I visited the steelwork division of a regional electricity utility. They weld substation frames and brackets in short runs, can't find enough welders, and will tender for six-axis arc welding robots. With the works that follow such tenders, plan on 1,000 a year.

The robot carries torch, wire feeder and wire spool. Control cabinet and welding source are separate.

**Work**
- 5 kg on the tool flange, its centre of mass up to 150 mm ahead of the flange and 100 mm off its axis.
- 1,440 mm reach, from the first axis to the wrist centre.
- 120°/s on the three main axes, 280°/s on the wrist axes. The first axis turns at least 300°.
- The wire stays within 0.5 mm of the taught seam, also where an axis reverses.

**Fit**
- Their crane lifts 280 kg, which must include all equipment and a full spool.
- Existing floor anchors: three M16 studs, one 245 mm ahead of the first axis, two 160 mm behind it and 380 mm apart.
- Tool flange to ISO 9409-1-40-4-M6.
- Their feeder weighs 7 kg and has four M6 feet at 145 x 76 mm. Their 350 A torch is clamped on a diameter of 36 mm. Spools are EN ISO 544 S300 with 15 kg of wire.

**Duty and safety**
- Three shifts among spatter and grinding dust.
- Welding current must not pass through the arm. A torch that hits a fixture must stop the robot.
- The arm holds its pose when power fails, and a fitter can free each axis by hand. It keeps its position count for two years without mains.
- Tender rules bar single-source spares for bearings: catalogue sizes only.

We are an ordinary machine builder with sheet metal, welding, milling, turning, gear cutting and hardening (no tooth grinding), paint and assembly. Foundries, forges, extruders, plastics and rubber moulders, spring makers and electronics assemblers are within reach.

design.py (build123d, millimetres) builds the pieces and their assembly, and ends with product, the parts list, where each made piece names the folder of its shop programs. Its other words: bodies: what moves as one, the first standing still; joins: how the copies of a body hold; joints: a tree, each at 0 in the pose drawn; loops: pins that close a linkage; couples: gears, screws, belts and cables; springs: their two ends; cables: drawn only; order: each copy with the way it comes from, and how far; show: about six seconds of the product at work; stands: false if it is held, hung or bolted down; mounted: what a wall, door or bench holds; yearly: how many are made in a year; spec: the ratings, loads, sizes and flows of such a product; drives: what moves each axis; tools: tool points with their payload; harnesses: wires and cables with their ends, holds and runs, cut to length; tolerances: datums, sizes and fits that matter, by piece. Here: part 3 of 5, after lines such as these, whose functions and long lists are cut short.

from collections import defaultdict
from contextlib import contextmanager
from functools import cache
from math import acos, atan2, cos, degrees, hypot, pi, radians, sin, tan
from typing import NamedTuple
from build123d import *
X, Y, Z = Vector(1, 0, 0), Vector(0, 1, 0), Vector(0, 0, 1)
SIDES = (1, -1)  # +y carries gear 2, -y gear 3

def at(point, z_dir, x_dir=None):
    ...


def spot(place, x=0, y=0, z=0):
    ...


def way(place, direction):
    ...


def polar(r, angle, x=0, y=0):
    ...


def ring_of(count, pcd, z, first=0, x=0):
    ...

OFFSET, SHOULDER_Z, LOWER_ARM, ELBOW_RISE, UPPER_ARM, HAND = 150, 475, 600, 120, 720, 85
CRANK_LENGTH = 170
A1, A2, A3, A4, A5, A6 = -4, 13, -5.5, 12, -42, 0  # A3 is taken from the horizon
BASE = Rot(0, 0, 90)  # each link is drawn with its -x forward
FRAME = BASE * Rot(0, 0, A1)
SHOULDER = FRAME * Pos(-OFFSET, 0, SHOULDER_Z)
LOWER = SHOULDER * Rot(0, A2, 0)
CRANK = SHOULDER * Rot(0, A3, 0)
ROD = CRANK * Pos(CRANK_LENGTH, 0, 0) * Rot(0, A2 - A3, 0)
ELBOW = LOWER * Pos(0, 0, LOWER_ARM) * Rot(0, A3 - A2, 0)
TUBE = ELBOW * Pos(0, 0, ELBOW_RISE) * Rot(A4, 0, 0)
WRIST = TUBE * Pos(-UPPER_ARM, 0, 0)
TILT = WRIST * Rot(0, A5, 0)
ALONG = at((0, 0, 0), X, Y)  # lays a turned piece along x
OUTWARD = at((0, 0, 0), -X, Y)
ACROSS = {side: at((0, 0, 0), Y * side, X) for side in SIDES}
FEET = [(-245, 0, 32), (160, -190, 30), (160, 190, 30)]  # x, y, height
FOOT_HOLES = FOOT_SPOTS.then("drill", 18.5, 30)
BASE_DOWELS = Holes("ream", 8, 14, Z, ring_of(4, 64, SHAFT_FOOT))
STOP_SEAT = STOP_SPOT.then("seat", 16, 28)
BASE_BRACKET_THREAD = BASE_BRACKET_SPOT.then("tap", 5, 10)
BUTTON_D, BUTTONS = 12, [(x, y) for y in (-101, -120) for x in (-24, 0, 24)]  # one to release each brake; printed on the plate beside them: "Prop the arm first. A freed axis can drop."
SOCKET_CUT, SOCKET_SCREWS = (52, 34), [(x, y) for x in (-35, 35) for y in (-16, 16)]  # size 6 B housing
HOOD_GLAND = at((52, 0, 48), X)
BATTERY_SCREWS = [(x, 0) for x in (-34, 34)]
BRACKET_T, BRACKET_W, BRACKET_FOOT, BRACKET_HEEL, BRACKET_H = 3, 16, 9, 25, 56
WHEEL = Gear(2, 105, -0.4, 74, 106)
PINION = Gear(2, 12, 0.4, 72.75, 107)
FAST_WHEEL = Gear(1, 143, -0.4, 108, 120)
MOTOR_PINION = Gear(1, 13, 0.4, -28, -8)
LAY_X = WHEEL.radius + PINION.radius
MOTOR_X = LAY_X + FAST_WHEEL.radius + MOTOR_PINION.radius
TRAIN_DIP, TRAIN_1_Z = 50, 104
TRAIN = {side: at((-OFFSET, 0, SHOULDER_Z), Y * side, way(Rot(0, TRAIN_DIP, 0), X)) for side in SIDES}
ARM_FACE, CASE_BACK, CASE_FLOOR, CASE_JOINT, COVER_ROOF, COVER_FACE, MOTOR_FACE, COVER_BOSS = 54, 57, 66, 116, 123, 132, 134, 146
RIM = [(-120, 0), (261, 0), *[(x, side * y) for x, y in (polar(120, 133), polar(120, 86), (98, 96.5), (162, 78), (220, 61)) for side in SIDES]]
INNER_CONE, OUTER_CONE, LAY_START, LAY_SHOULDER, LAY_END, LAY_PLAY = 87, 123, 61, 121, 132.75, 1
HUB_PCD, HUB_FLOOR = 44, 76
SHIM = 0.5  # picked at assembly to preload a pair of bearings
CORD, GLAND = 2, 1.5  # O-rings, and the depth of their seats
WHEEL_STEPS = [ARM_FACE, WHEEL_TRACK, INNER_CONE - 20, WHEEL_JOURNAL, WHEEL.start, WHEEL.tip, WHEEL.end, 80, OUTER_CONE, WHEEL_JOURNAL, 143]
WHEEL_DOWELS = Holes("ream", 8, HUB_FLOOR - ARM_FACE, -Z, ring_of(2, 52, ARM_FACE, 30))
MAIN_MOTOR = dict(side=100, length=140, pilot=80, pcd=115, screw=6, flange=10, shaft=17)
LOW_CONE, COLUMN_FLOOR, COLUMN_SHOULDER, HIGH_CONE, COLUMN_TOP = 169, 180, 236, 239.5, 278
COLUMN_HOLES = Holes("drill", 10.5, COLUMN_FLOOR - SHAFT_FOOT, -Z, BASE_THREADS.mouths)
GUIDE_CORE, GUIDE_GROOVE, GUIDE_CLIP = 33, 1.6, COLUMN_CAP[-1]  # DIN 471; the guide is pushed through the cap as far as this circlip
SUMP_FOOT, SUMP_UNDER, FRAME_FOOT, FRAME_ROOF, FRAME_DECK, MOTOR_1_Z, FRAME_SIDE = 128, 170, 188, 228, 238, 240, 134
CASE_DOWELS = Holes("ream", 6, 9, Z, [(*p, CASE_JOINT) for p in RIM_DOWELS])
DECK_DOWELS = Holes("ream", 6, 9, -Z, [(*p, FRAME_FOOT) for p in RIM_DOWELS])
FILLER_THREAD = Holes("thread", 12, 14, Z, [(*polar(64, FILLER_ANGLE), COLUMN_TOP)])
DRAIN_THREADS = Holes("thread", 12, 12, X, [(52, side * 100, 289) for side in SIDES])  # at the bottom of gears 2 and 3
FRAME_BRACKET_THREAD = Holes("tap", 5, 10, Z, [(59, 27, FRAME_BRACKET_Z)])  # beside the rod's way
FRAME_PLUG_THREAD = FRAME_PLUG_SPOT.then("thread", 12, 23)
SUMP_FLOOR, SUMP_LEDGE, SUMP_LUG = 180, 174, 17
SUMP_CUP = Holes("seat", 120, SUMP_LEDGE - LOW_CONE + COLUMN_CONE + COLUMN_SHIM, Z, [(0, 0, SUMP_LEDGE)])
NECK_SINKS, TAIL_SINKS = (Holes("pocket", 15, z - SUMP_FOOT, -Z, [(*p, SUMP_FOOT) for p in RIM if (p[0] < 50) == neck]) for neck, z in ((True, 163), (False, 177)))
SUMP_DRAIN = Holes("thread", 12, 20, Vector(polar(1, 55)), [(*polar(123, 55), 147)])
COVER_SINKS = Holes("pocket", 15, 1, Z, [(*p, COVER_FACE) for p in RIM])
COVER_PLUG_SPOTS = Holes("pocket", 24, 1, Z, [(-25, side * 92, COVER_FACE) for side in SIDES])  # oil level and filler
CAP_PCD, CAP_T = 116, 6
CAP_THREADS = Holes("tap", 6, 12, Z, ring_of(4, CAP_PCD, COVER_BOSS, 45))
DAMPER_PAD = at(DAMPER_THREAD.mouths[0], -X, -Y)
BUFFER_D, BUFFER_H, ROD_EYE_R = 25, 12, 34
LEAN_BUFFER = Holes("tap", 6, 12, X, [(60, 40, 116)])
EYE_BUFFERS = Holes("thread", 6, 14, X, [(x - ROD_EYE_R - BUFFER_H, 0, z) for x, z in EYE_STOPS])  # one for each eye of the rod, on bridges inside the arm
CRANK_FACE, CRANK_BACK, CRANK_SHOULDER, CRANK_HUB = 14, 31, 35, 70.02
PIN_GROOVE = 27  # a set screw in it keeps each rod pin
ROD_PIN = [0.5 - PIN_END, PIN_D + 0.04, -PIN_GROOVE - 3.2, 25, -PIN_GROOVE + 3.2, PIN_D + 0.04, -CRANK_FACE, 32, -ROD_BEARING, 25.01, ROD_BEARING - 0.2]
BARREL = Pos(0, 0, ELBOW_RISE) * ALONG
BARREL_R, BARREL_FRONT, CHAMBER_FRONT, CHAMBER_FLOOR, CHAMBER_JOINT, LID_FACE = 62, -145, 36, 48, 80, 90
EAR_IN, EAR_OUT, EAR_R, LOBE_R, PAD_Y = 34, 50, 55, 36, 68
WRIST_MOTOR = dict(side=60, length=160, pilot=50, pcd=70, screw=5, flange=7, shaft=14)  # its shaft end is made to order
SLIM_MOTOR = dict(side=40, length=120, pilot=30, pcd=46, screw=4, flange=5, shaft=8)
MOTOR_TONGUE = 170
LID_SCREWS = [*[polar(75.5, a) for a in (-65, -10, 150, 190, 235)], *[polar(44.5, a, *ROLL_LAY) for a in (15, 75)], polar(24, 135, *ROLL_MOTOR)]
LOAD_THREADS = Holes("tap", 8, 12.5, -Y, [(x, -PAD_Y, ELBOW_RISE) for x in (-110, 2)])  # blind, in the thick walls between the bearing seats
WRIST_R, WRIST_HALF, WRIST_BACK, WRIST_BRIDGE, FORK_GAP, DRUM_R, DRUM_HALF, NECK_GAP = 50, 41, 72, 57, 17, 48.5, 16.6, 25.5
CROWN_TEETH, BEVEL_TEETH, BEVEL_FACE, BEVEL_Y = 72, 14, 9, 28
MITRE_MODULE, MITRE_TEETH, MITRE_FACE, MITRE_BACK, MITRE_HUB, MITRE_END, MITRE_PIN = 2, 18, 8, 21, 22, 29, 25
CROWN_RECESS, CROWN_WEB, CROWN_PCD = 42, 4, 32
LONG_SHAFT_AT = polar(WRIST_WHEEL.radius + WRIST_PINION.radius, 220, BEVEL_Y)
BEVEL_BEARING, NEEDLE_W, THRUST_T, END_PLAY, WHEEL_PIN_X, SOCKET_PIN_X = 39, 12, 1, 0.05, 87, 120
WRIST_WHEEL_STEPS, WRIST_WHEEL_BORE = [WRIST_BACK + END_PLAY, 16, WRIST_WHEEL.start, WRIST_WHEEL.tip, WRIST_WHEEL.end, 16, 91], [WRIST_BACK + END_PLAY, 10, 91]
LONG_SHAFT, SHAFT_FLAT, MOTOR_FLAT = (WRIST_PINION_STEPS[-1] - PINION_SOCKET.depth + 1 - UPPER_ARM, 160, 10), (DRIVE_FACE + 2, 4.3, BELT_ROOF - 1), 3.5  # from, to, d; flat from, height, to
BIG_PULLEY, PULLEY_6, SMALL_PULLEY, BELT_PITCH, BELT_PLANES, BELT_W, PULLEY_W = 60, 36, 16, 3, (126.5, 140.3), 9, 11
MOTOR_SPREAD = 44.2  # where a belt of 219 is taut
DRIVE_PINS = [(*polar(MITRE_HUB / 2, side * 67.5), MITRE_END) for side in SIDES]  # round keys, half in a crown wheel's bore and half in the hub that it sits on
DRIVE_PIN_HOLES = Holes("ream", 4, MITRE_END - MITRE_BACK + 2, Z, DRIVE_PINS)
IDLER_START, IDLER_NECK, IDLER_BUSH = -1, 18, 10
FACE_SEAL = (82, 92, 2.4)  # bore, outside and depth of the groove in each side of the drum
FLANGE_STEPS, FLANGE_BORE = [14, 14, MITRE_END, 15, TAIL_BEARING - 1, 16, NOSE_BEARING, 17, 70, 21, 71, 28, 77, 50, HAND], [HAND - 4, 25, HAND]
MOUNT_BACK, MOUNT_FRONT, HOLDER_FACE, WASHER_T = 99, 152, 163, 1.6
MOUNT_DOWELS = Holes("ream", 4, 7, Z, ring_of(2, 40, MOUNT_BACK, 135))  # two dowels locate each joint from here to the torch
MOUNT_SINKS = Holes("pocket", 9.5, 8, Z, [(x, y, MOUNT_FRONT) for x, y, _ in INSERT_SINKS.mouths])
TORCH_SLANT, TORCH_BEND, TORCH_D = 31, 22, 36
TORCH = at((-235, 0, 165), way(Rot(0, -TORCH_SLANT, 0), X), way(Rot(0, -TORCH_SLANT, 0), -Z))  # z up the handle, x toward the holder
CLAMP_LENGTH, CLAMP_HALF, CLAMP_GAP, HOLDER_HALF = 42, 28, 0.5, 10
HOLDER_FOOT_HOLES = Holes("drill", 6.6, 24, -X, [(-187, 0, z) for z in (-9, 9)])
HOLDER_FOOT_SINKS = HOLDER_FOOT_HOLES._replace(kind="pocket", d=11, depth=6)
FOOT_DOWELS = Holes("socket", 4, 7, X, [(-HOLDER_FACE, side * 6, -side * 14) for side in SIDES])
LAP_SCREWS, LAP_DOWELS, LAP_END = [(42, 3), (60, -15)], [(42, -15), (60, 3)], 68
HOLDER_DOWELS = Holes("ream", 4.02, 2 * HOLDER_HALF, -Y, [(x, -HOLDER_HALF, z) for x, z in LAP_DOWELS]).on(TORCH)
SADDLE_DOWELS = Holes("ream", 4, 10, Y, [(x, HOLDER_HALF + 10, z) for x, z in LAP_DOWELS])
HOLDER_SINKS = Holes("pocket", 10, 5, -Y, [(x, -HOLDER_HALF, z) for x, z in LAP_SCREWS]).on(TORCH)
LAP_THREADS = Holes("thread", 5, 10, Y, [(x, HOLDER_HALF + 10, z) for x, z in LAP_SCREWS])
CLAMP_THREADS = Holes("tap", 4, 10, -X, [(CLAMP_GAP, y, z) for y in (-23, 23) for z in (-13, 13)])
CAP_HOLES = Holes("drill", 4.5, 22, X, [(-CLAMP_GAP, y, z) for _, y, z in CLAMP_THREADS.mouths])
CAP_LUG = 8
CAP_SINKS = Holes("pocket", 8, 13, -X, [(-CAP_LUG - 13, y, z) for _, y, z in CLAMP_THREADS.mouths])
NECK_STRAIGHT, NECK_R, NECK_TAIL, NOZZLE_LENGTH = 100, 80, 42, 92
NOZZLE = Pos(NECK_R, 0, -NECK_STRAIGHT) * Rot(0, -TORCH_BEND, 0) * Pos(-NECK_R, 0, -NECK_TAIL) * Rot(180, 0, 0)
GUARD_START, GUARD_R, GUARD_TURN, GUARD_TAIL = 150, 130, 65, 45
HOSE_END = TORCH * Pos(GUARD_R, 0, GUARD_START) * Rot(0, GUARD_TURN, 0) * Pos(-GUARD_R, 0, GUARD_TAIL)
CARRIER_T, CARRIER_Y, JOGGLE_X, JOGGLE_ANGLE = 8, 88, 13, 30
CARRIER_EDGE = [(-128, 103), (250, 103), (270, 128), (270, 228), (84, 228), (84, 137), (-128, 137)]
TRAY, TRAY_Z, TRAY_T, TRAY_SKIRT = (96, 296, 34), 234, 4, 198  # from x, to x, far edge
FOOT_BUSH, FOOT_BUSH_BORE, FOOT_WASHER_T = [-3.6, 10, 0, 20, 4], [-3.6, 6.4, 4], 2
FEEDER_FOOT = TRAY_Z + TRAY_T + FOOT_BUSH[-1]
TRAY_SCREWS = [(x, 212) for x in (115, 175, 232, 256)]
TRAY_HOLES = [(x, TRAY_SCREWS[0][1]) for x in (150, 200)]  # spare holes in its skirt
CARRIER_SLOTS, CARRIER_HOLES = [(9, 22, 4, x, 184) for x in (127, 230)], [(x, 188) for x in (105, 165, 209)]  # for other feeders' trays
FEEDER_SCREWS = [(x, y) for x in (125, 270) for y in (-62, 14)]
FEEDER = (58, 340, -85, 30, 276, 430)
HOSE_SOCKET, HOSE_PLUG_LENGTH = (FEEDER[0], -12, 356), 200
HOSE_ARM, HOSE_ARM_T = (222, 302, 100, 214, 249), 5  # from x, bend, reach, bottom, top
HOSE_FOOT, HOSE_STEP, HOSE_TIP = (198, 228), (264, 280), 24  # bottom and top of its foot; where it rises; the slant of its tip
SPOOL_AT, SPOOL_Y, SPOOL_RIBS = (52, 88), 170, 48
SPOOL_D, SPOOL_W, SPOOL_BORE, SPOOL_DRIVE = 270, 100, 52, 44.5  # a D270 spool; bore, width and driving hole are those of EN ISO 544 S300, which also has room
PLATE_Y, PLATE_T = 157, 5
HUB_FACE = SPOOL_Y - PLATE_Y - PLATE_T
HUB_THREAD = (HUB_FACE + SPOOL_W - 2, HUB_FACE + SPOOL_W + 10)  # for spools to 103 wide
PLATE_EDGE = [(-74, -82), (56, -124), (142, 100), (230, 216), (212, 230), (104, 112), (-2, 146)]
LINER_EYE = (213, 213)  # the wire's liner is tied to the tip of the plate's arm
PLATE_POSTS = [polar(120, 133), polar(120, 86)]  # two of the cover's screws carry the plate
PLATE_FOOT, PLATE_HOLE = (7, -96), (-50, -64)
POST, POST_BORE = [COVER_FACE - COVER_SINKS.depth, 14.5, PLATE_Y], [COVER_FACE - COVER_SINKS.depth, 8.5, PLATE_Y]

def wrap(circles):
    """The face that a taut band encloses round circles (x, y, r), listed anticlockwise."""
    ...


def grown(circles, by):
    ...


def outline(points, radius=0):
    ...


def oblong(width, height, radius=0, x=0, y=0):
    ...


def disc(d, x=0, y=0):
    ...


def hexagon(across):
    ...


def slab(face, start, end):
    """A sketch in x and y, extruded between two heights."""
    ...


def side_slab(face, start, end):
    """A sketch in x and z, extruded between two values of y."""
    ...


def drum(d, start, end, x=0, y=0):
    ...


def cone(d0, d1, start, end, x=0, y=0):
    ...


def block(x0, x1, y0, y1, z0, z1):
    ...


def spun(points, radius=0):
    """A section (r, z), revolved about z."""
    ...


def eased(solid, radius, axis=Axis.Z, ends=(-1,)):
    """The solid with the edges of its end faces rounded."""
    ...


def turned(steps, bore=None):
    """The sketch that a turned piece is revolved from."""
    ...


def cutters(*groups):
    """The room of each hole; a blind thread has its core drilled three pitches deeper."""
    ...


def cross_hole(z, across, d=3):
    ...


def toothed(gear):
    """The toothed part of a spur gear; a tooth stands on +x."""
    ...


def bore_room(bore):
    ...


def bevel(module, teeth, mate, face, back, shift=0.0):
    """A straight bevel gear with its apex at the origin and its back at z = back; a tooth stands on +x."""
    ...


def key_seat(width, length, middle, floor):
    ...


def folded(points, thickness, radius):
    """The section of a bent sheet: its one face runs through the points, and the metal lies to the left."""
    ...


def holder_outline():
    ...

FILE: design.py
def make_torch_holder():
    with BuildPart() as holder:
        add(side_slab(holder_outline(), -HOLDER_HALF, HOLDER_HALF))
        add(cutters(HOLDER_FOOT_SINKS, HOLDER_FOOT_HOLES, HOLDER_SINKS, HOLDER_SINKS.then("drill", 5.5, 15), FOOT_DOWELS, HOLDER_DOWELS), mode=Mode.SUBTRACT)
    return holder.part


def saddle_outline():
    face = outline([(CLAMP_GAP, -CLAMP_HALF), (18, -CLAMP_HALF), (25.5, -HOLDER_HALF), (25.5, HOLDER_HALF), (LAP_END, HOLDER_HALF), (LAP_END, HOLDER_HALF + 10), (30, HOLDER_HALF + 10), (18, CLAMP_HALF), (CLAMP_GAP, CLAMP_HALF)])
    face = face.fillet_2d(6.2, [v for v in face.vertices() if 10 < v.X < 40])
    return (face - disc(TORCH_D)).face()


def make_torch_saddle():
    with BuildPart() as saddle:
        extrude(saddle_outline(), CLAMP_LENGTH / 2, both=True)
        add(cutters(LAP_THREADS, SADDLE_DOWELS, CLAMP_THREADS), mode=Mode.SUBTRACT)
    return saddle.part


def clamp_cap_outline():
    side = [(-CLAMP_GAP, CLAMP_HALF), (-CAP_LUG, CLAMP_HALF), (-20, 16), (-24, 7)]
    return (outline([*side, *[(x, -y) for x, y in side[::-1]]]) - disc(TORCH_D)).face()


def make_clamp_cap():
    with BuildPart() as cap:
        extrude(clamp_cap_outline(), CLAMP_LENGTH / 2, both=True)
        add(cutters(CAP_HOLES, CAP_SINKS), mode=Mode.SUBTRACT)
    return cap.part


def carrier_path():
    run = (CARRIER_Y - PAD_Y) / tan(radians(JOGGLE_ANGLE))
    return [(x, -y - CARRIER_T) for x, y in ((-140, PAD_Y), (JOGGLE_X, PAD_Y), (JOGGLE_X + run, CARRIER_Y), (280, CARRIER_Y))]


def make_feeder_carrier():
    with BuildPart() as carrier:
        add(slab(folded(carrier_path(), CARRIER_T, CARRIER_T), 90, 240))
        add(side_slab(outline(CARRIER_EDGE, 3), -100, -60), mode=Mode.INTERSECT)
        add([side_slab(disc(9, x, z), -100, -60) for x, _, z in LOAD_THREADS.mouths], mode=Mode.SUBTRACT)
        add([side_slab(disc(6, x, z), -100, -60) for x, z in TRAY_SCREWS + CARRIER_HOLES], mode=Mode.SUBTRACT)
        add([side_slab(oblong(*slot), -100, -60) for slot in CARRIER_SLOTS], mode=Mode.SUBTRACT)
    return carrier.part


def tray_path():
    return [(-CARRIER_Y - CARRIER_T, TRAY_SKIRT), (-CARRIER_Y - CARRIER_T, TRAY_Z), (TRAY[2], TRAY_Z)]


def make_feeder_tray():
    with BuildPart() as tray:
        add(ALONG * slab(folded(tray_path(), TRAY_T, TRAY_T), *TRAY[:2]))
        add([side_slab(disc(6.6, x, z), -100, -60) for x, z in TRAY_SCREWS + TRAY_HOLES], mode=Mode.SUBTRACT)
        add([drum(FOOT_BUSH[1] + 0.4, TRAY_Z, TRAY_Z + TRAY_T, x, y) for x, y in FEEDER_SCREWS], mode=Mode.SUBTRACT)
    return tray.part


def hose_arm_path():
    start, bend, reach, _, _ = HOSE_ARM
    face = -CARRIER_Y - CARRIER_T - TRAY_T
    return [(bend, face - reach), (bend, face), (start, face)]


def hose_arm_edge(end, slant):
    """Its outline from the foot to x = end."""
    start, _, _, bottom, top = HOSE_ARM
    (low, high), (first, last) = HOSE_FOOT, HOSE_STEP
    return outline([(start, low), (first, low), (last, bottom), (end, bottom), (end - slant, top), (last, top), (first, high), (start, high)])


def make_hose_arm():
    (bend, tip), *_ = path = hose_arm_path()
    bottom, top = HOSE_ARM[3:]
    with BuildPart() as arm:
        add(slab(folded(path, HOSE_ARM_T, HOSE_ARM_T), HOSE_FOOT[0], top))
        add(side_slab(hose_arm_edge(bend + 1, 0), tip - 1, 0), mode=Mode.INTERSECT)
        add(ALONG * slab(outline([(tip, bottom), (tip + HOSE_TIP, top), (tip, top)]), bend - 10, bend + 1), mode=Mode.SUBTRACT)
        add([side_slab(disc(6.6, *p), -110, -60) for p in TRAY_SCREWS[2:]], mode=Mode.SUBTRACT)
    return arm.part


def plate_posts():
    """Where the spool plate's posts stand, seen from axis 2."""
    return [(p.X + OFFSET, p.Z - SHOULDER_Z) for p in (spot(TRAIN[-1], *p) for p in PLATE_POSTS)]


def make_spool_plate():
    with BuildPart() as plate:
        extrude(outline(PLATE_EDGE, 4), PLATE_T)
        add([*[drum(9, 0, PLATE_T, *p) for p in plate_posts()], *[drum(6.6, 0, PLATE_T, *p) for p in (PLATE_FOOT, PLATE_HOLE)], drum(11, 0, PLATE_T, *SPOOL_AT), drum(6, 0, PLATE_T, *LINER_EYE)], mode=Mode.SUBTRACT)
    return plate.part


def make_spool_post():
    with BuildPart() as post:
        revolve(turned(POST, POST_BORE))
    return post.part


# ================================================================ bought parts
@cache
def make_ring(bore, d, width):
    with BuildPart() as ring:
        with BuildSketch():
            Circle(d / 2)
            Circle(bore / 2, mode=Mode.SUBTRACT)
        extrude(amount=width)
    return ring.part


def make_cap_screw(d, length):
    head, key = {3: (5.5, 2.5), 4: (7, 3), 5: (8.5, 4), 6: (10, 5), 8: (13, 6), 10: (16, 8)}[d]
    with BuildPart() as screw:
        add(spun([(0, -length), (d / 2 - 0.4, -length), (d / 2, 0.4 - length), (d / 2, 0), (head / 2, 0), (head / 2, 0.9 * d), (head / 2 - 0.09 * d, d), (0, d)]))
        add(slab(hexagon(key), 0.45 * d, d), mode=Mode.SUBTRACT)
    return screw.part


def make_button_screw(d, length):
    head, key = {4: (7.6, 2.5), 5: (9.5, 3), 6: (10.5, 4), 8: (14, 5)}[d]
    with BuildPart() as screw:
        add(spun([(0, -length), (d / 2 - 0.4, -length), (d / 2, 0.4 - length), (d / 2, 0), (head / 2, 0), (head / 2, 0.08 * d), (0.42 * head, 0.3 * d), (0.24 * head, 0.55 * d), (0, 0.55 * d)]))
        add(slab(hexagon(key), 0.15 * d, d), mode=Mode.SUBTRACT)
    return screw.part


def make_set_screw(d, length):
    with BuildPart() as screw:
        revolve(turned([-length, d, 0]))
        add(slab(hexagon(d / 2), -max(2, d / 3), 0), mode=Mode.SUBTRACT)
    return screw.part


def make_pin(d, length, start=0):
    with BuildPart() as pin:
        revolve(turned([start, d, start + length]))
    return pin.part


def make_nut(d, across, height, collar=0):
    with BuildPart() as nut:
        extrude(hexagon(across), height)
        if collar:
            add(cone(across - 1, across - 3, height, height + collar))
        add(drum(d, 0, height + collar), mode=Mode.SUBTRACT)
    return nut.part


def make_slotted_nut():
    with BuildPart() as nut:
        revolve(turned([0, 32, 6], [0, 20, 6]))
        with PolarLocations(16, 4):
            Box(4, 4, 20, mode=Mode.SUBTRACT)
    return nut.part


def make_oil_plug():
    with BuildPart() as plug:
        revolve(turned([-12, 12, 0, 22, 4]))
        add(slab(hexagon(6), -1, 4), mode=Mode.SUBTRACT)
    return plug.part


def make_bush(steps, bore):
    with BuildPart() as bush:
        revolve(turned(steps, bore))
    return bush.part


def make_buffer():
    with BuildPart() as buffer:
        add([eased(drum(BUFFER_D, 0, BUFFER_H), 2), drum(6, -10, 0)])
    return buffer.part


def make_key(*size):
    with BuildPart() as key:
        add(key_seat(*size))
    return key.part


def make_ball_ring(bore, d, width, outer):
    """A ring of a ball or spherical roller bearing; the rolling parts count to the outer one."""
    split = bore + 0.32 * (d - bore)
    return make_ring(split + 0.06, d, width) if outer else make_ring(bore, split, width)


def make_taper_ring(bore, d, width, cone_width, cup_width, outer):
    """Cone (with its rollers) or cup of a taper roller bearing, from d, D, T, B and C of ISO 355; the cone's back is at z = 0, the cup's at z = width."""
    wide, narrow = (bore + (d - bore) * share for share in (0.84, 0.6))
    start, end = width - cup_width, cone_width
    with BuildPart() as ring:
        if outer:
            add(spun([(wide / 2 + 0.03, start), (d / 2, start), (d / 2, width), (narrow / 2 + 0.03, width), (narrow / 2 + 0.03, end)]))
        else:
            add(spun([(bore / 2, 0), ((bore + d) / 4, 0), (wide / 2, start), (narrow / 2, end), (bore / 2, end)]))
    return ring.part


def make_lip_seal(bore, d, width):
    r, rim, lip = bore / 2, d / 2, bore / 2 - 0.6  # the lip is drawn into the shaft
    wall = min(1.5, (rim - r) / 4)
    with BuildPart() as seal:
        add(spun([(r + 1, 0), (rim, 0), (rim, width), (rim - wall, width), (rim - wall, 1.5), (r + 1 + wall, 1.5), (r + 0.5 + wall, width - 1), (lip, width - 1), (lip, width - 2)]))
    return seal.part


def make_o_ring(bore):
    with BuildPart() as ring:
        Torus((bore + CORD) / 2, CORD / 2)
    return ring.part


def make_grease_shield():
    """Clamped to the cone of an elbow bearing; its rim runs at the cup's face."""
    with BuildPart() as shield:
        add(spun([(10, 0), (20.1, 0), (20.1, -2.9), (20.6, -2.9), (20.6, SHIM), (10, SHIM)]))
    return shield.part


def socket_places(motor):
    """Mouths of a motor's power and resolver sockets."""
    edge = motor["side"] / 2
    if motor is MAIN_MOTOR:
        return [at((x, edge + 12, 44), Y, X) for x in (-13, 13)]
    if motor is SLIM_MOTOR:
        return [at((0, edge + 12, z), Y, X) for z in (24, 50)]
    return [at((x, MOTOR_SPREAD, 40), Z, X) for x in (16, 36)]  # sheltered between motors 5 and 6


def make_stator(motor):
    """Case of a servo motor with brake and resolver: flange, stator, brake housing, end cover and sockets."""
    side, length, flange = motor["side"], motor["length"], motor["flange"]
    edge, corner = side / 2, 0.36 * side
    with BuildPart() as case:
        extrude(oblong(side, side, corner), length)
        fillet(case.edges().group_by(Axis.Z)[-1], side / 20)
        extrude(oblong(side, side, side / 8), flange)
        for x, y, _ in ring_of(4, motor["pcd"], 0, 45):
            add([drum(motor["screw"] + 0.6, 0, flange, x, y), drum(2 * motor["screw"] + 0.5, flange, length, x, y)], mode=Mode.SUBTRACT)
        for seam in (0.68 * length, 0.9 * length):
            add(slab(oblong(side + 2, side + 2), seam, seam + 1) - slab(oblong(side - 2, side - 2, corner - 1), seam, seam + 1), mode=Mode.SUBTRACT)
        add(drum(motor["pilot"], -3, 0))
        add([place * drum(d, -15, 0) for place, d in zip(socket_places(motor), (17, 12))])
        if motor is MAIN_MOTOR:
            add(side_slab(oblong(56, 44, 5, 0, 44), edge - 8, edge + 8))  # terminal box
        if motor is WRIST_MOTOR:
            add([block(6, 18, edge - 2, edge + 6, 12, 32), slab(oblong(38, 22, 4, 25, MOTOR_SPREAD - 1), 12, 32)])  # closed terminal box
            add([block(-5, 5, edge - 1, edge + 7, length - 14, length - 4), block(-5, 5, edge + 4, edge + 7, length - 4, MOTOR_TONGUE + 6)])  # tongue for a cable tie
        add([drum(motor["shaft"] + 0.06, -3, 14), drum(edge + 1, 13.9, 0.6 * length + 0.1), drum(motor["shaft"] + 0.06, 14, 0.6 * length + 12)], mode=Mode.SUBTRACT)
    return case.part


def make_rotor(motor, pinion=None):
    """The turning part of a servo motor, with its pinion or with a flat for a pulley."""
    with BuildPart() as rotor:
        add([drum(motor["shaft"], -8 if pinion else -14, 0.6 * motor["length"] + 10), drum(motor["side"] / 2, 14, 0.6 * motor["length"])])
        add(toothed(pinion) if pinion else drum(8, -48, -14) - block(MOTOR_FLAT, 5, -4, 4, -48, -15))
    return rotor.part


def pulley_d(teeth):
    return teeth * BELT_PITCH / pi - 0.76

def make_pulley(teeth, bore, hub):
    """HTD 3M pulley with a set screw in its hub; those of the long shafts have flanges."""
    half = PULLEY_W / 2
    with BuildPart() as pulley:
        with BuildSketch(Plane.XY.offset(-half)):
            Circle(pulley_d(teeth) / 2)
            with PolarLocations(pulley_d(teeth) / 2 - 0.3, teeth):
                Circle(0.9, mode=Mode.SUBTRACT)
        extrude(amount=PULLEY_W)
        add(drum(hub, half, half + 8))
        if teeth > SMALL_PULLEY:
            add([drum(pulley_d(teeth) + 3, z, z + 0.8) for z in (-half - 0.8, half)])
        add([drum(bore, -10, 20), at((0, 0, half + 4), X) * drum(4, 0, hub)], mode=Mode.SUBTRACT)
    return pulley.part


def make_belt(teeth, motor_at):  # its teeth are left off
    pulleys = [(*LONG_SHAFT_AT, pulley_d(teeth) / 2), (*motor_at, pulley_d(SMALL_PULLEY) / 2)]
    with BuildPart() as belt:
        extrude(wrap(grown(pulleys, 1.2)) - wrap(pulleys), BELT_W / 2, both=True)
    return belt.part


def make_crown_wheel():
    """Dished, so that the mitre pair has room inside it."""
    back, web = BEVEL_Y - DRUM_HALF, BEVEL_Y - MITRE_BACK
    with BuildPart() as crown:
        add([bevel(1, CROWN_TEETH, BEVEL_TEETH, BEVEL_FACE, back, -0.35), drum(CROWN_RECESS + 8, web - CROWN_WEB, back)])
        add([drum(CROWN_RECESS, web, back), drum(MITRE_HUB, 0, web), *[drum(4.5, 0, web, x, y) for x, y, _ in ring_of(8, CROWN_PCD, 0)]], mode=Mode.SUBTRACT)
        add([drum(DRIVE_PIN_HOLES.d, 0, web, x, y) for x, y, _ in DRIVE_PINS], mode=Mode.SUBTRACT)
    return crown.part


def make_bevel_pinion():
    start, bore, end = WRIST_WHEEL_BORE
    with BuildPart() as pinion:
        add([bevel(1, BEVEL_TEETH, CROWN_TEETH, BEVEL_FACE, 37.5, 0.35), drum(16, 37.3, BEVEL_BEARING), drum(12, 37.3, start), drum(bore + 0.01, start, end)])
        add(cutters(cross_hole(WHEEL_PIN_X, bore)), mode=Mode.SUBTRACT)
    return pinion.part


def make_mitre_gear():
    with BuildPart() as mitre:
        add([bevel(MITRE_MODULE, MITRE_TEETH, MITRE_TEETH, MITRE_FACE, MITRE_BACK), drum(MITRE_HUB, MITRE_BACK, MITRE_END)])
        add([drum(FLANGE_STEPS[1], 0, MITRE_END), *cutters(cross_hole(MITRE_PIN, MITRE_HUB, 4), DRIVE_PIN_HOLES)], mode=Mode.SUBTRACT)
    return mitre.part


def make_idler_gear():
    """The mate of the flange's mitre gear; its hub ends in the thread for the nut."""
    with BuildPart() as idler:
        add([bevel(MITRE_MODULE, MITRE_TEETH, MITRE_TEETH, MITRE_FACE, MITRE_BACK), drum(MITRE_HUB, MITRE_BACK, MITRE_END), drum(IDLER_NECK, IDLER_START, MITRE_BACK)])
        add([bore_room([IDLER_START, 14, MITRE_END]), *cutters(DRIVE_PIN_HOLES)], mode=Mode.SUBTRACT)
    return idler.part


def make_face_seal():
    """Its stiffened rim is pressed into the drum's groove; its lip is drawn into the cheek."""
    inner, outer, depth = FACE_SEAL[0] / 2 + 0.5, FACE_SEAL[1] / 2 + 0.15, FACE_SEAL[2]
    top = depth + FORK_GAP - DRUM_HALF + 0.3
    with BuildPart() as seal:
        add(spun([(inner, 0), (outer, 0), (outer, 1.2), (inner + 2, 1.2), (outer - 0.5, top), (outer - 1.7, top), (inner, 1.2)]))
    return seal.part


def make_circlip(bore, d, thickness):  # its lugs are left off
    with BuildPart() as clip:
        extrude(disc(d) - disc(bore) - oblong(d, 3, 0, d / 2), thickness)
    return clip.part


def make_cover_cap(bore, d):
    """A ribbed cap that is pressed into a bore; its crown has a dimple."""
    r = bore / 2
    with BuildPart() as cap:
        add(spun([(r - 1.5, -2.8), (r - 0.3, -2.8), (r + 0.05, -2.3), (r + 0.05, 0), (d / 2, 0), (d / 2 - 1, 1.5), (4, 2.5), (3, 1.7), (0, 1.7), (0, 0.5), (r - 1.5, 0)]))
    return cap.part


def make_panel_socket():
    with BuildPart() as socket:
        extrude(oblong(80, 43, 4), 4)
        add([slab(oblong(60, 43, 5), 4, 26), slab(oblong(SOCKET_CUT[0] - 2, SOCKET_CUT[1] - 2, 2), -6, 0)])
        add([drum(4.5, 0, 4, x, y) for x, y in SOCKET_SCREWS], mode=Mode.SUBTRACT)
    return socket.part


def make_hood_plug():
    with BuildPart() as hood:
        extrude(Pos(0, 0, 20) * oblong(64, 47, 7), 50, taper=2)
        fillet(hood.edges().group_by(Axis.Z)[-1], 4)
        add([HOOD_GLAND * slab(hexagon(26), -24, -12), HOOD_GLAND * cone(25, 19, -12, 0)])
        add(slab(oblong(59.96, 42.96, 5), 4, 26), mode=Mode.SUBTRACT)
    return hood.part


def make_release_button():
    """Its head lies sunk in the bezel, so that a knock doesn't press it."""
    with BuildPart() as button:
        revolve(turned([-20, 10.5, -12, BUTTON_D, 0, 16, 4], [2, 10, 4]))
    return button.part


def make_battery():
    with BuildPart() as battery:
        extrude(oblong(78, 20, 4), 2)
        add(eased(slab(oblong(56, 20, 4), 2, 20), 3))
        add([drum(4.5, 0, 2, x, y) for x, y in BATTERY_SCREWS], mode=Mode.SUBTRACT)
    return battery.part


def make_collision_mount():
    """Its axis is z; the switch box stands on -y."""
    with BuildPart() as mount:
        add(slab(oblong(66, 80, 0, 0, -9), MOUNT_BACK, MOUNT_FRONT))
        chamfer(mount.edges(), 3)
        add([cone(52, 40, MOUNT_FRONT, MOUNT_FRONT + 5), drum(38, MOUNT_FRONT, HOLDER_FACE), block(-22, 22, -62, -48, MOUNT_BACK + 6, MOUNT_FRONT - 6)])
        add([at((0, -62, 112), -Y) * drum(10, 0, 10), *[at((x, -62, z), -Y) * eased(drum(5.5, 0, 2), 1) for x in (-16, 16) for z in (MOUNT_BACK + 12, MOUNT_FRONT - 12)]])
        add([slab(oblong(70, 84, 0, 0, -9) - oblong(64, 78, 4, 0, -9), z, z + 0.8) for z in (MOUNT_BACK + 4.2, MOUNT_FRONT - 5)], mode=Mode.SUBTRACT)  # seams of its end plates
        add([*cutters(MOUNT_SINKS, MOUNT_SINKS.then("drill", 5.5, 50)), at((0, -64, 112), -Y) * drum(3.5, 0, 8)], mode=Mode.SUBTRACT)
        add([drum(6, HOLDER_FACE - 13, HOLDER_FACE, 0, z) for _, _, z in HOLDER_FOOT_HOLES.mouths], mode=Mode.SUBTRACT)
        add(cutters(MOUNT_DOWELS._replace(d=4.02, out=-Z), FOOT_DOWELS._replace(d=4.02, out=-X).on(OUTWARD.inverse())), mode=Mode.SUBTRACT)
    return mount.part


def make_torch_neck():
    with BuildPart() as neck:
        revolve(turned([-NECK_STRAIGHT, 18, -26, 26, -CLAMP_LENGTH / 2, TORCH_D, CLAMP_LENGTH / 2, 42, 27, 40.5, 28, 42, 34, 39, 38, 44, 43, 42.5, 44, 44, 50, 24, 66]))
        revolve(Pos(0, 0, -NECK_STRAIGHT) * disc(17), Axis((NECK_R, 0, -NECK_STRAIGHT), -Y), TORCH_BEND)
        add([NOZZLE * drum(17, -NECK_TAIL, 20), NOZZLE * drum(12, 20, 55), NOZZLE * cone(8, 5, 55, NOZZLE_LENGTH - 1), NOZZLE * drum(1.2, 55, NOZZLE_LENGTH + 6)])  # diffuser, contact tip and wire
    return neck.part


def make_gas_nozzle():
    with BuildPart() as nozzle:
        add(spun([(8.5, 0), (13, 0), (13, 10), (11.5, 12), (11.5, 30), (12, 31), (12, 36), (11, 37), (11, 76), (8.5, NOZZLE_LENGTH), (7, NOZZLE_LENGTH), (8.5, 76)]))
    return nozzle.part


def make_torch_handle():
    """The handle with the ribbed guard that keeps the hose from kinking."""
    centre = Pos(GUARD_R, 0, GUARD_START)
    tail = TORCH.inverse() * HOSE_END
    with BuildPart() as handle:
        revolve(turned([50, 48, 78, 52, 135, 46, GUARD_START], [50, 24, 66]))
        revolve(Pos(0, 0, GUARD_START) * disc(44), Axis(centre.position, Y), GUARD_TURN)
        add([centre * Rot(0, angle, 0) * drum(51, -1.7, 1.7, -GUARD_R) for angle in range(2, GUARD_TURN, 3)])
        add([tail * drum(44, -GUARD_TAIL, 0), tail * drum(53, -10, 0), *[tail * drum(51, z, z + 3.4) for z in range(1 - GUARD_TAIL, -14, 7)]])
        add([block(-38, -20, -9, 9, 112, 134), drum(9, 134, 170, -35) - drum(3.5, 162, 170, -35)])
        add([side_slab(disc(6, 17, z), side * 16, side * 27) for z in (84, 129) for side in SIDES], mode=Mode.SUBTRACT)  # the screws of its two shells
        add([side_slab(disc(4.5, 17, z), -17.5, 17.5) for z in (84, 129)])
    return handle.part


def make_coiled_lead():
    """From the collision mount's switch to the socket on the torch handle; drawn in the tool's frame."""
    first, last, turns = Vector(-100, 8, 104), Vector(-96, 46, 236), 14
    coil = at(first, last - first, X)
    points = [Vector(-112, 0, z) for z in (73, 80, 88)] + [spot(coil, *polar(6, 90 * k - 90), (last - first).length * k / (4 * turns)) for k in range(4 * turns + 1)]
    points += [spot(coil, 5, 0, (last - first).length + 9), *[spot(TORCH, *p) for p in ((30, 44, 176), (-12, 32, 198), (-33, 8, 194), (-35, 0, 180), (-35, 0, 171))]]
    path = Edge.make_spline(points, [Z, -way(TORCH, Z)], scale=False)
    with BuildPart() as lead:
        sweep(at(points[0], Z) * disc(3.4), Wire([path.trim(k / 20, (k + 1) / 20) for k in range(20)]))
        add([drum(3.52, 64, 73, -112), drum(6, 72, 78, -112), TORCH * drum(3.52, 162, 171, -35), TORCH * drum(6, 170, 176, -35)])
    return lead.part


def make_wire_feeder():
    x0, x1, y0, y1, z0, z1 = FEEDER
    with BuildPart() as feeder:
        add(block(*FEEDER))
        fillet(feeder.edges(), 5)
        add([block(TRAY[0] + 8, TRAY[1] - 8, y - 14, y + 14, FEEDER_FOOT, z0) for y in {y for _, y in FEEDER_SCREWS}])
        add(side_slab(oblong(x1 - x0 - 20, z1 - z0 - 24, 5, (x0 + x1) / 2, (z0 + z1) / 2 + 2), y0 - 2, y0))  # door over the feed rolls
        add([side_slab(oblong(*latch), y0 - 5, y0) for latch in ((60, 26, 3, 250, 386), (36, 26, 3, 94, 355))])
        add(ALONG * drum(5, x0 + 6, x1 - 6, y0 - 0.5, z0 + 9))  # the door's hinge
        add(block(TRAY[0] + 8, TRAY[1] - 8, y0 - 4, FEEDER_SCREWS[0][1], FEEDER_FOOT, FEEDER_FOOT + 3))  # flange of the near foot, with its screws
        add([eased(drum(9, FEEDER_FOOT + 3, FEEDER_FOOT + 7, x, y0 + 2), 2) for x in (164, 228)])
        add(at((x1, *HOSE_SOCKET[1:]), X) * drum(14, 0, 12))  # wire inlet, in line with rolls and torch socket
        add(at(HOSE_SOCKET, X) * drum(30, 0, 16), mode=Mode.SUBTRACT)
        add([drum(6, FEEDER_FOOT, FEEDER_FOOT + 14, x, y) for x, y in FEEDER_SCREWS], mode=Mode.SUBTRACT)
    return feeder.part


def make_hose_plug():
    with BuildPart() as plug:
        revolve(turned([-16, 30, 0, 56, 26, 50, 90, 46, HOSE_PLUG_LENGTH - 30, 48, HOSE_PLUG_LENGTH - 12, 46, HOSE_PLUG_LENGTH]))
    return plug.part


def make_spool():
    r, bore = SPOOL_D / 2, SPOOL_BORE / 2
    with BuildPart() as spool:
        add(spun([(bore, 0), (62, 0), (62, 3), (r - 3, 3), (r - 3, 0), (r, 0), (r, 6), (70, 6), (70, SPOOL_W / 2), (bore, SPOOL_W / 2)]))
        add([Rot(0, 0, 360 * k / SPOOL_RIBS) * block(61, r - 2, -1, 1, 0.5, 3) for k in range(SPOOL_RIBS)])
        add(drum(10.5, 0, 20, SPOOL_DRIVE), mode=Mode.SUBTRACT)
        mirror(about=Plane.XY.offset(SPOOL_W / 2))
    return spool.part


def make_hub_axle():
    with BuildPart() as axle:
        revolve(turned([0, 40, 2, 20, 90, 30, 96], [0, 10, 18]))
    return axle.part


def make_hub_drum():
    """The turning part of the spool hub."""
    r, end = SPOOL_BORE / 2, HUB_THREAD[1]
    with BuildPart() as hub:
        add(spun([(10.03, 2), (40, 2), (40, HUB_FACE), (r, HUB_FACE), (r, end), (0, end), (0, 96.5), (15.5, 96.5), (15.5, 89.9), (10.03, 89.9)]))
        add([slab(wrap([(30, 0, 14), (SPOOL_DRIVE, 0, 9)]), 5, HUB_FACE), drum(10, HUB_FACE, HUB_FACE + 15, SPOOL_DRIVE)])
    return hub.part


def make_hub_nut():
    with BuildPart() as nut:
        add(spun([(26, 0), (62, 0), (62, 3), (42, 9), (33, 14), (0, 14), (0, 11), (26, 11)]))
        add([Rot(0, 0, angle) * eased(slab(oblong(64, 12, 5), 12, top), 3) for angle, top in ((0, 22), (90, 20))])
    return nut.part


def make_plate_foot():
    with BuildPart() as foot:
        revolve(turned([0, 20, PLATE_Y - COVER_FACE], [PLATE_Y - COVER_FACE - 9, 6, PLATE_Y - COVER_FACE]))
    return foot.part


# ================================================================ where each copy goes, in the order of assembly
# Screws, spindles, slotted nuts and cross pins take thread locker, which also seals the threads that open into oil.
# Flange sealant closes the joints of sump, gear covers, elbow lid, tube wheel and motor 4.
PLACES, BODIES = defaultdict(list), defaultdict(list)
JOINS, JOINTS, COUPLES, MOTORS, BENCHES = [], [], [], {}, [[]]


def copy_of(piece, body, place):
    PLACES[piece].append(place)
    BODIES[body].append(f"{piece}-{len(PLACES[piece])}")
    return BODIES[body][-1]


def step(names, direction, travel):
    BENCHES[-1].append({"put": names, "from": direction, "travel": travel} if BENCHES[-1] else {"put": names})


def by_way_of(*moves):
    """The last step takes several straight moves, listed from its place outward."""
    BENCHES[-1][-1] = {"put": BENCHES[-1][-1]["put"], "path": list(moves)}


def up(place):
    return way(place, Z)


def put(piece, body, place, direction=None, travel=150, **joins):
    """One copy, which comes in from its own +z unless a direction is given. joins: press="Other-1" and the like."""
    name = copy_of(piece, body, place)
    step([name], direction or up(place), travel)
    JOINS.extend([name, other, kind] for kind, other in joins.items())
    return name


def fasten(piece, body, places, parent=Location(), **joins):
    """Like screws or pins, in one step."""
    names = [copy_of(piece, body, parent * place) for place in places]
    step(names, up(parent * places[0]), 90 if "x" not in piece else int(piece.rpartition("x")[2]) + 4)
    JOINS.extend([name, other, kind] for name in names for kind, other in joins.items())
    return names


def pinned(piece, body, place, hub, shaft):
    JOINS.append([put(piece, body, place, press=hub), shaft, "press"])


def bearing(size, place, shaft_body, housing_body, direction, travel=100):
    rings = [copy_of(f"Bearing {size} {ring}", body, place) for ring, body in (("inner", shaft_body), ("outer", housing_body))]
    step(rings, direction, travel)
    return rings


def seat(rings, shaft, housing):
    # Rings drawn size on size are push fits: shoulders, caps and nuts hold them, or they float, as the crank's does in its greased seat
    JOINS.extend([ring, other, "press"] for ring, other in zip(rings, (shaft, housing)))


@contextmanager
def bench(name, direction, travel):
    """What is put inside is built aside, and then comes in as one."""
    BENCHES.append([])
    yield
    steps = BENCHES.pop()
    BENCHES[-1].append({"group": name, "steps": steps})
    step(["@" + name], direction, travel)


def hinge(name, on, moves, place, sign=1, **more):
    JOINTS.append({"name": name, "type": "hinge", "on": on, "moves": moves, "at": place.position, "axis": up(place) * sign, **more})


def meshed(driver, driver_teeth, place, teeth, contact=None):
    """The place of a gear, turned until it meshes with the driver, and its turns for each of the driver's."""
    if contact is None:
        contact = driver.position + (place.position - driver.position) * (driver_teeth / (driver_teeth + teeth))
    angles = [degrees(atan2(p.Y, p.X)) for p in (spot(gear.inverse(), *contact) for gear in (driver, place))]
    sense = 1 if up(driver).cross(contact - driver.position).dot(up(place).cross(contact - place.position)) > 0 else -1
    turn = (angles[1] - sense * (angles[0] * driver_teeth - 180) / teeth) % (360 / teeth)
    return place * Rot(0, 0, turn), sense * driver_teeth / teeth


def geared(name, on, place, drive, ratio, follower, driver):
    hinge(name, on, name, place)
    COUPLES.append({"follows": name, "drive": drive, "ratio": ratio, "between": [follower, driver]})


def motor(axis, kind, body, place, rotor_place):
    MOTORS[axis] = ([copy_of(f"{kind} motor", body, place), copy_of(f"{kind} rotor", f"rotor {axis}", rotor_place)], place)
    step(MOTORS[axis][0], up(place), 60)
    return MOTORS[axis][0][1]


def motor_screws(kind):
    return [Pos(p) for p in ring_of(4, kind["pcd"], kind["flange"], 45)]


def flipped(z, x=0, y=0):
    return at((x, y, z), -Z, X)


def cup(size, place, housing):
    """The cup of a main gear's taper roller bearing goes into its seat by itself, back first."""
    put(f"Bearing {size} outer", "frame", place, -up(place), 40, press=housing)


def lay_bearings(train):
    """The places of an intermediate shaft's bearings: at its pinion, and at its first wheel."""
    return train * flipped(PINION.start, LAY_X), train * Pos(LAY_X, 0, LAY_SHOULDER)


def lay_shaft(axis, train, wheel_place):
    """The intermediate shaft of a main gear. Its first wheel and both cones are pressed on with the shaft's other end on the anvil.
    They overhang the large wheel's rim on both sides, so the shaft is meshed from the side, and the two go into the case together."""
    place, ratio = meshed(wheel_place, WHEEL.teeth, train * Pos(LAY_X, 0, 0), PINION.teeth)
    with bench(f"lay shaft {axis}", way(train, X), 120):
        shaft = put("Pinion shaft", f"lay {axis}", place)
        put("Key 6x12", f"lay {axis}", place, way(place, X), 10, press=shaft)
        wheel = put("First wheel", f"lay {axis}", place, press=shaft)
        for end in lay_bearings(train):
            put("Bearing 30202 inner", f"lay {axis}", end, press=shaft)
    return place, ratio, shaft, wheel


def main_motor(axis, place, lay, output, sign):
    lay_place, ratio, shaft, wheel = lay
    geared(f"lay {axis}", "frame", lay_place * Pos(0, 0, WHEEL.end), f"axis {axis}", sign * ratio, shaft, output)
    rotor_place, ratio = meshed(lay_place, FAST_WHEEL.teeth, place, MOTOR_PINION.teeth)
    put("O-ring 80x2", "frame", place * Pos(0, 0, -GLAND / 2))
    geared(f"rotor {axis}", "frame", place, f"lay {axis}", ratio, motor(axis, "Main", "frame", place, rotor_place), wheel)
    fasten("Screw M6x20", "frame", motor_screws(MAIN_MOTOR), place)


hinge("axis 1", "base", "frame", Pos(0, 0, FRAME_FOOT), range=[-170 - A1, 170 - A1])
hinge("axis 2", "frame", "lower arm", SHOULDER * ACROSS[1], range=[-70 - A2, 70 - A2])
hinge("axis 3", "frame", "crank", SHOULDER * ACROSS[1], range=[-70 - A3, 65 - A3])
# Axis 3 is measured from the horizon. The controller also keeps it within the elbow's range against the lower arm, half a degree short of the rod's buffers.
hinge("elbow", "lower arm", "elbow", ELBOW * ACROSS[1], range=[-70 - (A3 - A2), 65 - (A3 - A2)])
hinge("rod", "crank", "rod", ROD * ACROSS[1])
hinge("axis 4", "elbow", "tube", TUBE * ALONG, range=[-150 - A4, 150 - A4])
hinge("axis 5", "tube", "tilt", WRIST * ACROSS[1], range=[-115 - A5, 115 - A5])
hinge("axis 6", "tilt", "flange", TILT * OUTWARD * Pos(0, 0, WRIST_R), -1, range=[-300 - A6, 300 - A6])

# ---- base
BASE_BRACKET = BASE * at(Vector(BASE_BRACKET_THREAD.mouths[0]), -Z, -Y)
EARTH_POINT = BASE * at(BASE_BRACKET_THREAD.mouths[1], -Z, X)
with bench("base", Z, 100):
    base = put("Base", "base", BASE)
    base_bracket = put("Cable bracket", "base", BASE_BRACKET)
    fasten("Screw M5x10", "base", [Pos(0, 0, BRACKET_T)], BASE_BRACKET)
    earth_screw, = fasten("Earth screw M5x8", "base", [Pos(0, 0, 0.8)], EARTH_POINT)
FLOOR_STUDS = fasten("Floor stud", "base", [Pos(x, y, 60) for x, y, _ in FEET], BASE)  # anchors that go on 125 into the concrete
fasten("Washer M16", "base", FOOT_HOLES.places(), BASE)
fasten("Nut M16", "base", FOOT_HOLES.places(3), BASE)
put("Stop pin", "base", BASE * STOP_SEAT.places()[0], press=base)
fasten("Dowel 8x24", "base", BASE_DOWELS.places(-BASE_DOWELS.depth), BASE, press=base)

# ---- main gear unit, built on a bench
FRAME_BRACKET = FRAME * at(FRAME_BRACKET_THREAD.mouths[0], Z, -X)
OUTPUT = {2: LOWER * ACROSS[1], 3: CRANK * ACROSS[-1]}
with bench("gear unit", Z, 150):
    frame = put("Turning frame", "frame", FRAME)
    train = FRAME * Pos(0, 0, TRAIN_1_Z)
    low, high, (lay_low, lay_high) = flipped(LOW_CONE), Pos(0, 0, HIGH_CONE), lay_bearings(train)
    put("Seal 80x100", "frame", flipped(274), -Z, press=frame)
    cup("32917", high, frame)
    put("Shim 28x35", "frame", train * Pos(LAY_X, 0, LAY_END), -Z)
    cup("30202", lay_high, frame)
    with bench("gear 1", -Z, 150):
        column = put("Column wheel", "base", BASE)
        put("Support ring", "base", Pos(0, 0, COLUMN_SHOULDER))  # widens the cone's shoulder
        for place in (high, low):
            put("Bearing 32917 inner", "base", place, press=column)
        lay = lay_shaft(1, train, BASE)
    fasten("Dowel 6x14", "frame", DECK_DOWELS.places(-7), FRAME, press=frame)
    with bench("sump", -Z, 100):
        sump = put("Sump", "frame", FRAME)
        put("Seal 80x100", "frame", Pos(0, 0, 134), press=sump)
        put("Shim 108x120", "frame", Pos(0, 0, SUMP_LEDGE - SUMP_CUP.depth))
        cup("32917", low, sump)
        cup("30202", lay_low, sump)
    for screw, sinks in (("Screw M8x40", NECK_SINKS), ("Screw M8x25", TAIL_SINKS)):
        fasten(screw, "frame", sinks.places(-sinks.depth), FRAME)
    main_motor(1, FRAME * Pos(MOTOR_X, 0, MOTOR_1_Z), lay, column, -1)
    fasten("Oil plug", "frame", FRAME_PLUG_THREAD.places(), FRAME)
    for holes, sunk in ((FILLER_THREAD, 0), (SUMP_DRAIN, 4), (DRAIN_THREADS, 0)):
        fasten("Taper plug", "frame", holes.places(-sunk), FRAME)
    for axis, side in zip(OUTPUT, SIDES):
        train, link = FRAME * TRAIN[side], "lower arm" if axis == 2 else "crank"
        inner, outer, (lay_inner, lay_outer) = train * flipped(INNER_CONE), train * Pos(0, 0, OUTER_CONE), lay_bearings(train)
        put("Seal 68x90", "frame", train * Pos(0, 0, 59), press=frame)
        cup("32914", inner, frame)
        cup("30202", lay_inner, frame)
        with bench(f"gear {axis}", up(train), 150):
            wheel = put("Output wheel", link, OUTPUT[axis])
            for place in (inner, outer):
                put("Bearing 32914 inner", link, place, press=wheel)
            lay = lay_shaft(axis, train, OUTPUT[axis])
        fasten("Dowel 6x14", "frame", CASE_DOWELS.places(-7), train, press=frame)
        with bench(f"cover {axis}", up(train), 100):
            cover = put("Gear cover", "frame", train)
            put("Shim 28x35", "frame", train * Pos(LAY_X, 0, LAY_END), -up(train))
            cup("30202", lay_outer, cover)
        fasten("Cover screw M8x30", "frame", [Pos(*p, COVER_FACE - COVER_SINKS.depth) for p in RIM if side > 0 or p not in PLATE_POSTS], train)
        put("Bearing 32914 outer", "frame", outer, press=cover)
        main_motor(axis, train * Pos(MOTOR_X, 0, MOTOR_FACE) * Rot(0, 0, 90 + 90 * side), lay, wheel, side)
        fasten("Cover plug", "frame", COVER_PLUG_SPOTS.places(-COVER_PLUG_SPOTS.depth), train)
fasten("Screw M10x90", "base", COLUMN_HOLES._replace(out=Z).places(COLUMN_HOLES.depth), BASE)
by_way_of(Z * 195, way(FRAME, Y) * -10, Z * 400)
column_cap = put("Column cap", "base", BASE, press=column)
by_way_of(Z * 60, way(FRAME, X) * 70, Z * 400)
with bench("cable guide", Z, 600):
    guide = put("Cable guide", "base", BASE, press=column_cap)
    put("Circlip 35", "base", BASE * Pos(0, 0, GUIDE_CLIP), -way(BASE, X), 80, snap=guide)
frame_bracket = put("Cable bracket", "frame", FRAME_BRACKET)
fasten("Screw M5x10", "frame", [Pos(0, 0, BRACKET_T)], FRAME_BRACKET)

# ---- lower arm and crank; their screws, grade 12.9, take 68 N m, through the hollow shafts
with bench("lower arm", up(LOWER), 350):
    arm = put("Lower arm", "lower arm", LOWER)
    crank = put("Crank", "crank", OUTPUT[3])
    by_way_of(way(LOWER, Y) * 24, way(LOWER, X) * 200)
    seat(bearing("6914", OUTPUT[3] * Pos(0, 0, CRANK_SHOULDER), "crank", "lower arm", up(OUTPUT[3])), crank, arm)
    crank_pin = put("Rod pin", "crank", ROD * ACROSS[1], press=crank)
    PIN_SCREW = [at((CRANK_LENGTH + ROD_PIN[3] / 2 + 12, -PIN_GROOVE, 0), X)]
    fasten("Set screw M6x12", "crank", PIN_SCREW, CRANK)
    pad = LOWER * DAMPER_PAD
    put("Damper", "lower arm", pad)
    put("Damper sleeve", "lower arm", pad)
    fasten("Button screw M6x16", "lower arm", [Pos(0, 0, 6)], pad)
    for holes in (LEAN_BUFFER, EYE_BUFFERS):
        fasten("Buffer", "lower arm", holes.places(), LOWER)
for axis, side in zip(OUTPUT, SIDES):
    link, wheel = "lower arm" if axis == 2 else "crank", f"Output wheel-{axis - 1}"
    fasten("Pull dowel 8x32", link, [Pos(x, y, HUB_FLOOR - 32) for x, y, _ in WHEEL_DOWELS.mouths], OUTPUT[axis], press=wheel)
    fasten("Screw M10x40", link, [Pos(p) for p in ring_of(6, HUB_PCD, HUB_FLOOR)], OUTPUT[axis])
    put("Sealing cap", link, OUTPUT[axis] * Pos(0, 0, WHEEL_STEPS[-1] - 9), press=wheel)
    put("Shim 90x100", "frame", FRAME * TRAIN[side] * Pos(0, 0, WHEEL_STEPS[-1]))
    put("O-ring 100x2", "frame", FRAME * TRAIN[side] * Pos(0, 0, COVER_BOSS - GLAND / 2))
    put("Bearing cap", "frame", FRAME * TRAIN[side])
    fasten("Button screw M6x16", "frame", CAP_THREADS.places(CAP_T), FRAME * TRAIN[side])

# ---- upper arm, built on a bench
HOUSING, SPINE = ELBOW * BARREL, TUBE * ALONG
REAR = up(SPINE)
HALF = {side: Rot(90 - 90 * side, 0, 0) for side in SIDES}
WRIST_AXES = {1: 6, -1: 5}
LID_BRACKETS = {LID_SCREWS[0]: -Y, LID_SCREWS[1]: X, LID_SCREWS[5]: (3, -1, 0)}  # the screw under which each sits, and where it points
ELBOW_BRACKET, SIDE_BRACKET, ROLL_BRACKET = [HOUSING * at((*p, LID_FACE), Z, heel) for p, heel in LID_BRACKETS.items()]
